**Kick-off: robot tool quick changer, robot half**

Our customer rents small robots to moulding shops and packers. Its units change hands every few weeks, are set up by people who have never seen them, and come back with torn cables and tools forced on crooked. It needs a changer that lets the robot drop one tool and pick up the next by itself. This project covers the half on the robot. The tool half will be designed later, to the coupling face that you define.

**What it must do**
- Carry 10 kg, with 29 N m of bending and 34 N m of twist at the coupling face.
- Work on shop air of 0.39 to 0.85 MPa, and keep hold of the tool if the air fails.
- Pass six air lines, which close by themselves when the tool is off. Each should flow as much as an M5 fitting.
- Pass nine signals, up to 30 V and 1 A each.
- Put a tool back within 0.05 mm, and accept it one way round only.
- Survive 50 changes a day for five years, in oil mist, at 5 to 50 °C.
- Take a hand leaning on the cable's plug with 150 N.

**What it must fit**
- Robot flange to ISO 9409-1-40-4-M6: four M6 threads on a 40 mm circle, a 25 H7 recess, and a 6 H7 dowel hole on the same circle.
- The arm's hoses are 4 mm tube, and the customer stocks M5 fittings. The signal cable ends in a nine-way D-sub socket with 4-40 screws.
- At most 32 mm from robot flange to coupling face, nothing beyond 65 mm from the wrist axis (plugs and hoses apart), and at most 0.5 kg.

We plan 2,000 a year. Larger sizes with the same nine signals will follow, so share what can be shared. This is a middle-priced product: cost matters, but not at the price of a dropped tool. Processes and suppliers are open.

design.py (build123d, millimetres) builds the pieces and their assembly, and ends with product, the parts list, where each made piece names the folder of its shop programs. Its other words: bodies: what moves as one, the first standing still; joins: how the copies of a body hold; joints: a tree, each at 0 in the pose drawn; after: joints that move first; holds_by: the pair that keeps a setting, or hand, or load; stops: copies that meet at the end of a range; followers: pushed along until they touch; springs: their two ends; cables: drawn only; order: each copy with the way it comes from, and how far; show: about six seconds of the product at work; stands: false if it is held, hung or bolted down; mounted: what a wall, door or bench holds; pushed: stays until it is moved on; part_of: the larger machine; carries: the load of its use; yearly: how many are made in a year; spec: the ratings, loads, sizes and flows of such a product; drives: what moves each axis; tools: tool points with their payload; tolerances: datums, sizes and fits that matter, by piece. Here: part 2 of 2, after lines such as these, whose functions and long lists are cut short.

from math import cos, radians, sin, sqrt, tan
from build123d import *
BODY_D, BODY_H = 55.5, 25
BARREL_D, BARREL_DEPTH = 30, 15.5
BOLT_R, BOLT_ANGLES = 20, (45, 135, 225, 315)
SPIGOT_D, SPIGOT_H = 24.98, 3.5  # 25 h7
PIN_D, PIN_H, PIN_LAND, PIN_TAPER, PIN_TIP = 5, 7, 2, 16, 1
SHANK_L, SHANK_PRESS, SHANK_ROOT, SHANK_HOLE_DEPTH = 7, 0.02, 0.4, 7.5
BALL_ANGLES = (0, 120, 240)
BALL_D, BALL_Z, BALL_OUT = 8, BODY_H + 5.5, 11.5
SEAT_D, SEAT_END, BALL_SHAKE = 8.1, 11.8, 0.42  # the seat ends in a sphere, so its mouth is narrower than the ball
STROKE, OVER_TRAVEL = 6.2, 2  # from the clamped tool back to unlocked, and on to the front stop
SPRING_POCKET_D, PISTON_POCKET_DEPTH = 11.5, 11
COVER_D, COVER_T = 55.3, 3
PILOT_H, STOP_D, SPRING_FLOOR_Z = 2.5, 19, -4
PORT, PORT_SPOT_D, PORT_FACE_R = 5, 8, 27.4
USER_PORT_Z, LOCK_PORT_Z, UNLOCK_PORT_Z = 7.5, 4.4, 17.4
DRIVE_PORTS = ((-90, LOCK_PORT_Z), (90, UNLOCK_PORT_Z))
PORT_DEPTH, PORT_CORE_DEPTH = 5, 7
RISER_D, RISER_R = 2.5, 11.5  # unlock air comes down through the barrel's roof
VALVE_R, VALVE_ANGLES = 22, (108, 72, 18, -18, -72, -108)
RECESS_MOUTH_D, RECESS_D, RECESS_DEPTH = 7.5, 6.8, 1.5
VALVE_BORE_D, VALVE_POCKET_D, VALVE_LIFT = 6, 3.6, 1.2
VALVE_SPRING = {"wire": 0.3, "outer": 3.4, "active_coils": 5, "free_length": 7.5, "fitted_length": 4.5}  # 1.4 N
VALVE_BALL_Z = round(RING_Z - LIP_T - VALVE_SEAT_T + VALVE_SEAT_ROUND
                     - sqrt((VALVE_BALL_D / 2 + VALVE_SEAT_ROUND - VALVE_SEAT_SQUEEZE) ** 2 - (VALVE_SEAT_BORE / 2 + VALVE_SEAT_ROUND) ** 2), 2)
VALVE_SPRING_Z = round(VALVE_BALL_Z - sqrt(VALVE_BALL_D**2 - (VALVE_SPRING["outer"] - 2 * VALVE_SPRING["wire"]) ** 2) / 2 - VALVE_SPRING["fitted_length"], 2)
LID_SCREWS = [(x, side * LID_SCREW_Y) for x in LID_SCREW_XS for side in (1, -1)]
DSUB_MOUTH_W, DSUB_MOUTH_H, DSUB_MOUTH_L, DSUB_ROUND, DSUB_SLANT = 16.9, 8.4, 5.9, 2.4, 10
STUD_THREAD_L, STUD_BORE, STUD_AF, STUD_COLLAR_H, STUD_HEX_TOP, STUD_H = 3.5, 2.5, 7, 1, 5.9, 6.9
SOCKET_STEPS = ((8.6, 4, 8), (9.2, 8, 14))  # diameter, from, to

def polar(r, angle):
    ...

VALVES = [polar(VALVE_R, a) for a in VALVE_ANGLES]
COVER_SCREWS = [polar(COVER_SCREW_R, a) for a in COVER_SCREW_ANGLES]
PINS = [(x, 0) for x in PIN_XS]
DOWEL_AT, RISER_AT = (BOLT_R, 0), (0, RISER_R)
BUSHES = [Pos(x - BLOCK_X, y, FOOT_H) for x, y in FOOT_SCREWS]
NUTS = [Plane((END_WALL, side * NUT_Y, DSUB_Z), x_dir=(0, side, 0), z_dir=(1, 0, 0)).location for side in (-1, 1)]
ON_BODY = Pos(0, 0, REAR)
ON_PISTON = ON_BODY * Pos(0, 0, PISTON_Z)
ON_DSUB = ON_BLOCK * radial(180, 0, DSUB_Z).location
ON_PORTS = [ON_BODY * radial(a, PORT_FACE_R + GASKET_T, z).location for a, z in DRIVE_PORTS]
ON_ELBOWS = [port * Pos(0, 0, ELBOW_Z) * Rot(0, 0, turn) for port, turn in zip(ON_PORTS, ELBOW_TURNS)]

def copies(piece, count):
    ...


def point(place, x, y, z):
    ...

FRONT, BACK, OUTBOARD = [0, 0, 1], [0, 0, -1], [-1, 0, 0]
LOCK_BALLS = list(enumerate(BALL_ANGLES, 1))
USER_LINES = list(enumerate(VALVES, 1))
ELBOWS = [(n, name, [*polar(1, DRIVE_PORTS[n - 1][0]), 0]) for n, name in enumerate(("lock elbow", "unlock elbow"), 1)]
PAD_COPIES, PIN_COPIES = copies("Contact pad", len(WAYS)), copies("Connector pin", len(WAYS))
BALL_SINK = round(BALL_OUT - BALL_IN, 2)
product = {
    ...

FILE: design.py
    "joints": [
        # at 0 the balls are wedged under the tool half's ring; only with no tool does the piston reach its front stop
        {"name": "lock", "type": "slide", "on": "frame", "moves": "piston", "at": point(ON_BODY, 0, 0, BARREL_DEPTH), "axis": FRONT, "range": [-STROKE, OVER_TRAVEL]},
        # the cam drives the balls out, and the tool half's ring pushes them back onto it; with no tool they lie loose between cam and lip
        *[{"name": f"ball {n}", "type": "slide", "on": "frame", "moves": f"ball {n}", "at": point(ON_BODY, *polar(BALL_OUT, a), BALL_Z),
           "axis": [*polar(1, a), 0], "range": [-BALL_SINK, BALL_SHAKE], "after": {"lock": -STROKE}, "holds_by": "load"} for n, a in LOCK_BALLS],
        # the tool half's nipples push the valves open
        *[{"name": f"valve {n}", "type": "slide", "on": "frame", "moves": f"valve {n}", "at": point(ON_BODY, *at, VALVE_BALL_Z),
           "axis": FRONT, "range": [-VALVE_LIFT, 0]} for n, at in USER_LINES],
        *[{"name": name, "type": "hinge", "on": "frame", "moves": name, "at": point(ON_PORTS[n - 1], 0, 0, STUD_H), "axis": axis,
           "holds_by": [f"Elbow stud-{n}", f"Elbow body-{n}"]} for n, name, axis in ELBOWS],
    ],
    "stops": [
        {"joint": "lock", "at": OVER_TRAVEL, "between": ["Cam piston-1", "Body-1"]},
        {"joint": "lock", "at": -STROKE, "between": ["Cam piston-1", "Cover-1"]},
        *[{"joint": f"ball {n}", "at": BALL_SHAKE, "between": [f"Lock ball-{n}", "Body-1"]} for n, _ in LOCK_BALLS],
        *[{"joint": f"valve {n}", "at": 0, "between": [f"Valve ball-{n}", f"Valve seat-{n}"]} for n, _ in USER_LINES],
        *[{"joint": f"valve {n}", "at": -VALVE_LIFT, "between": [f"Valve ball-{n}", "Body-1"]} for n, _ in USER_LINES],
    ],
    "followers": [{"joint": f"ball {n}", "between": [f"Lock ball-{n}", "Cam piston-1"], "pushed": True} for n, _ in LOCK_BALLS],
    "springs": [
        {"copy": "Lock spring-1", "from": ["frame", point(ON_BODY, 0, 0, SPRING_FLOOR_Z)], "to": ["piston", point(ON_PISTON, 0, 0, PISTON_POCKET_DEPTH)]},
        *[{"copy": f"Valve spring-{n}", "from": ["frame", point(ON_BODY, *at, VALVE_SPRING_Z)],
           "to": [f"valve {n}", point(ON_BODY, *at, VALVE_SPRING_Z + VALVE_SPRING["fitted_length"])]} for n, at in USER_LINES],
    ],
    # The 30 bore gives 424 N at 0.6 MPa and 601 N at 0.85 MPa; its annulus unlocks with 303 N at 0.6 MPa.
    # The cam clamps from ball radius 11.35 to 11.75, so it follows up tolerance and wear on both sides of 11.5.
    # At 0.85 MPa each ball bears on its track with 1030 N and 2650 MPa, and on the case-hardened roof of its seat with 2040 MPa.
    # Air moves the piston both ways. If it fails, the level part of the tracks keeps the tool on, and the spring keeps the cam from creeping back.
    "drives": [{"joint": "lock", "by": ["Body-1", "Cam piston-1"], "rated": 424, "peak": 601, "speed": 60}],
    "tools": [{"on": "Body-1", "at": point(ON_BODY, 0, 0, BODY_H), "payload_kg": 10}],
    # Supply: air at 0.39 to 0.85 MPa from the robot's 5/2 valve; the lower elbow locks and the upper one unlocks.
    # There is no rail, motor, sensor or wire. Nine passive ways of 1 A at 30 V: pad n, a track of the signal board, D-sub pin n.
    "cables": [],
    # O-rings are greased, and stretched into their grooves; the stem's goes on over a thin sleeve that covers the slots
    "order": [
        {"put": ["Body-1"]},
        *[{"put": [f"Domed plug-{n}"], "from": [*polar(1, a + 180), 0], "travel": 25} for n, a in LOCK_BALLS],
        *[{"put": copies(piece, len(VALVES)), "from": FRONT, "travel": 26} for piece in ("Valve spring", "Valve ball")],
        *[step for n, _ in USER_LINES for step in (
            {"group": f"seat {n}", "steps": [{"put": [f"Seat ring-{n}"]}, {"put": [f"Valve seat-{n}"], "from": BACK, "travel": 5}]},
            {"put": [f"@seat {n}"], "from": FRONT, "travel": 18})],
        {"put": copies("Locating pin", 2), "from": FRONT, "travel": 20},
        {"put": ["Dowel-1"], "from": BACK, "travel": 15},
        *[{"put": [f"Lock ball-{n}"], "path": [[*polar(-BALL_OUT, a), 0], [0, 0, 20]]} for n, a in LOCK_BALLS],
        {"group": "plunger", "steps": [
            {"put": ["Cam piston-1"]},
            {"put": ["Guide pin-1"], "from": FRONT, "travel": 28},
            {"put": ["Stem seal-1"], "from": FRONT, "travel": 15},
            {"put": ["Piston seal-1"], "from": BACK, "travel": 6}]},
        {"put": ["@plunger"], "from": BACK, "travel": 45},
        {"put": ["Lock spring-1"], "from": BACK, "travel": 30},
        {"group": "cover", "steps": [{"put": ["Cover-1"]}, {"put": ["Cover seal-1"], "from": FRONT, "travel": 8}]},
        {"put": ["@cover"], "from": BACK, "travel": 20},
        {"put": copies("Cover screw", len(COVER_SCREWS)), "from": BACK, "travel": 15},
        # the D-sub is soldered to the board; the board then drops onto the tails in the upturned lid, and is soldered from its open side
        {"group": "connector", "steps": [{"put": ["Signal board-1"]},
                                         {"put": ["Connector shell-1", "Connector insulator-1", *PIN_COPIES], "from": OUTBOARD, "travel": 10}]},
        {"group": "lid", "steps": [{"put": PAD_COPIES}, {"put": ["Contact block-1"], "from": FRONT, "travel": 10},
                                   {"put": ["@connector"], "from": BACK, "travel": 12}]},
        {"group": "base", "steps": [{"put": copies("Foot bush", len(BUSHES))}, {"put": ["Module base-1"], "from": BACK, "travel": 15},
                                    {"put": copies("Nut plate", len(NUTS)), "from": FRONT, "travel": 12}]},
        {"group": "signal block", "steps": [
            {"put": ["@base"]},
            {"put": ["@lid"], "from": FRONT, "travel": 15},
            {"put": copies("Block screw", len(LID_SCREWS)), "from": BACK, "travel": 18},
            {"put": copies("Jack post", 2), "from": OUTBOARD, "travel": 14}]},
        {"put": ["@signal block"], "from": OUTBOARD, "travel": 15},
        {"put": copies("Module screw", 2), "from": BACK, "travel": 30},
        *[step for n, name, axis in ELBOWS for step in (
            {"group": name, "steps": [{"put": [f"Elbow stud-{n}", f"Elbow body-{n}", f"Release button-{n}"]},
                                      {"put": [f"Elbow gasket-{n}"], "from": [-v for v in axis], "travel": 6}]},
            {"put": [f"@{name}"], "from": axis, "travel": 10})],
    ],
    "show": [
        {"move": {"lock": -STROKE}, "seconds": 0.7},
        {"move": {f"ball {n}": -BALL_SINK for n, _ in LOCK_BALLS}, "seconds": 0.4},
        {"move": {f"valve {n}": -VALVE_LIFT for n, _ in USER_LINES}, "seconds": 0.5},
        {"move": {"lock": 0}, "seconds": 1},
        {"move": {"lock elbow": -30, "unlock elbow": 30}, "seconds": 0.6},
        {"move": {"lock elbow": 0, "unlock elbow": 0}, "seconds": 0.6},
        {"move": {"lock": -STROKE}, "seconds": 0.7},
        {"move": {f"ball {n}": -BALL_SINK for n, _ in LOCK_BALLS}, "seconds": 0.4},
        {"move": {f"valve {n}": 0 for n, _ in USER_LINES}, "seconds": 0.5},
        {"move": {"lock": OVER_TRAVEL}, "seconds": 1},
    ],
    "carries": [{"on": copies("Lock ball", len(BALL_ANGLES)), "newtons": 100, "way": FRONT}],
    "stands": False,
    "mounted": ["Body-1"],  # the robot's four M6 screws clamp body and cover together to its flange
    "part_of": "robot arm",
    # spigot and dowel enter the robot's flange together; the play of the cover's pilot takes up the place of the body's hole
    "tolerances": {
        "Cover": {"datums": [[0, BOLT_R, -COVER_T], [SPIGOT_D / 2, 0, -COVER_T - SPIGOT_H / 2]],
                  "features": [{"at": [*DOWEL_AT, -COVER_T / 2], "size": "H7", "position": 0.04}]},
        "Body": {"features": [{"at": [*DOWEL_AT, SHANK_L / 2], "position": 0.05}]},
    },
    "spec": {
        "grams": 400,
        "mates": [["Cover-1", "PCD 40"], ["Body-1", "M5"]],
        # top pressure; 34 N m of twist on the two pins; each ball's share of the pull at top pressure; a hand on the cable's plug
        "loads": [{"in": "Body-1", "bar": 8.5},
                  {"on": "Locating pin-1", "newtons": 770, "way": [0, 1, 0], "at": point(ON_BODY, *PINS[0], BODY_H + PIN_LAND)},
                  {"on": "Lock ball-1", "newtons": 1010, "way": FRONT, "at": point(ON_BODY, BALL_OUT, 0, BALL_Z)},
                  {"on": "Connector shell-1", "newtons": 150, "way": BACK, "at": point(ON_DSUB, 0, 0, DSUB_MOUTH_L)}],
        "flows": [
            *[{"of": "air", "bar": 6, "in": point(ON_BODY, *polar(PORT_FACE_R - PORT_DEPTH / 2, a), USER_PORT_Z), "out": point(ON_BODY, *at, BODY_H - RECESS_DEPTH),
               "open": {f"valve {n}": -VALVE_LIFT}, "shut": {f"valve {n}": 0}} for (n, at), a in zip(USER_LINES, VALVE_ANGLES)],
            *[{"of": "air", "bar": 6, "in": point(corner, SOCKET_STEPS[-1][1], 0, 0), "out": point(ON_BODY, *polar(RISER_R, a), z)}
              for corner, (a, _), z in zip(ON_ELBOWS, DRIVE_PORTS, (LOCK_PORT_Z, BARREL_DEPTH - OVER_TRAVEL / 2))],
        ],
    },
}
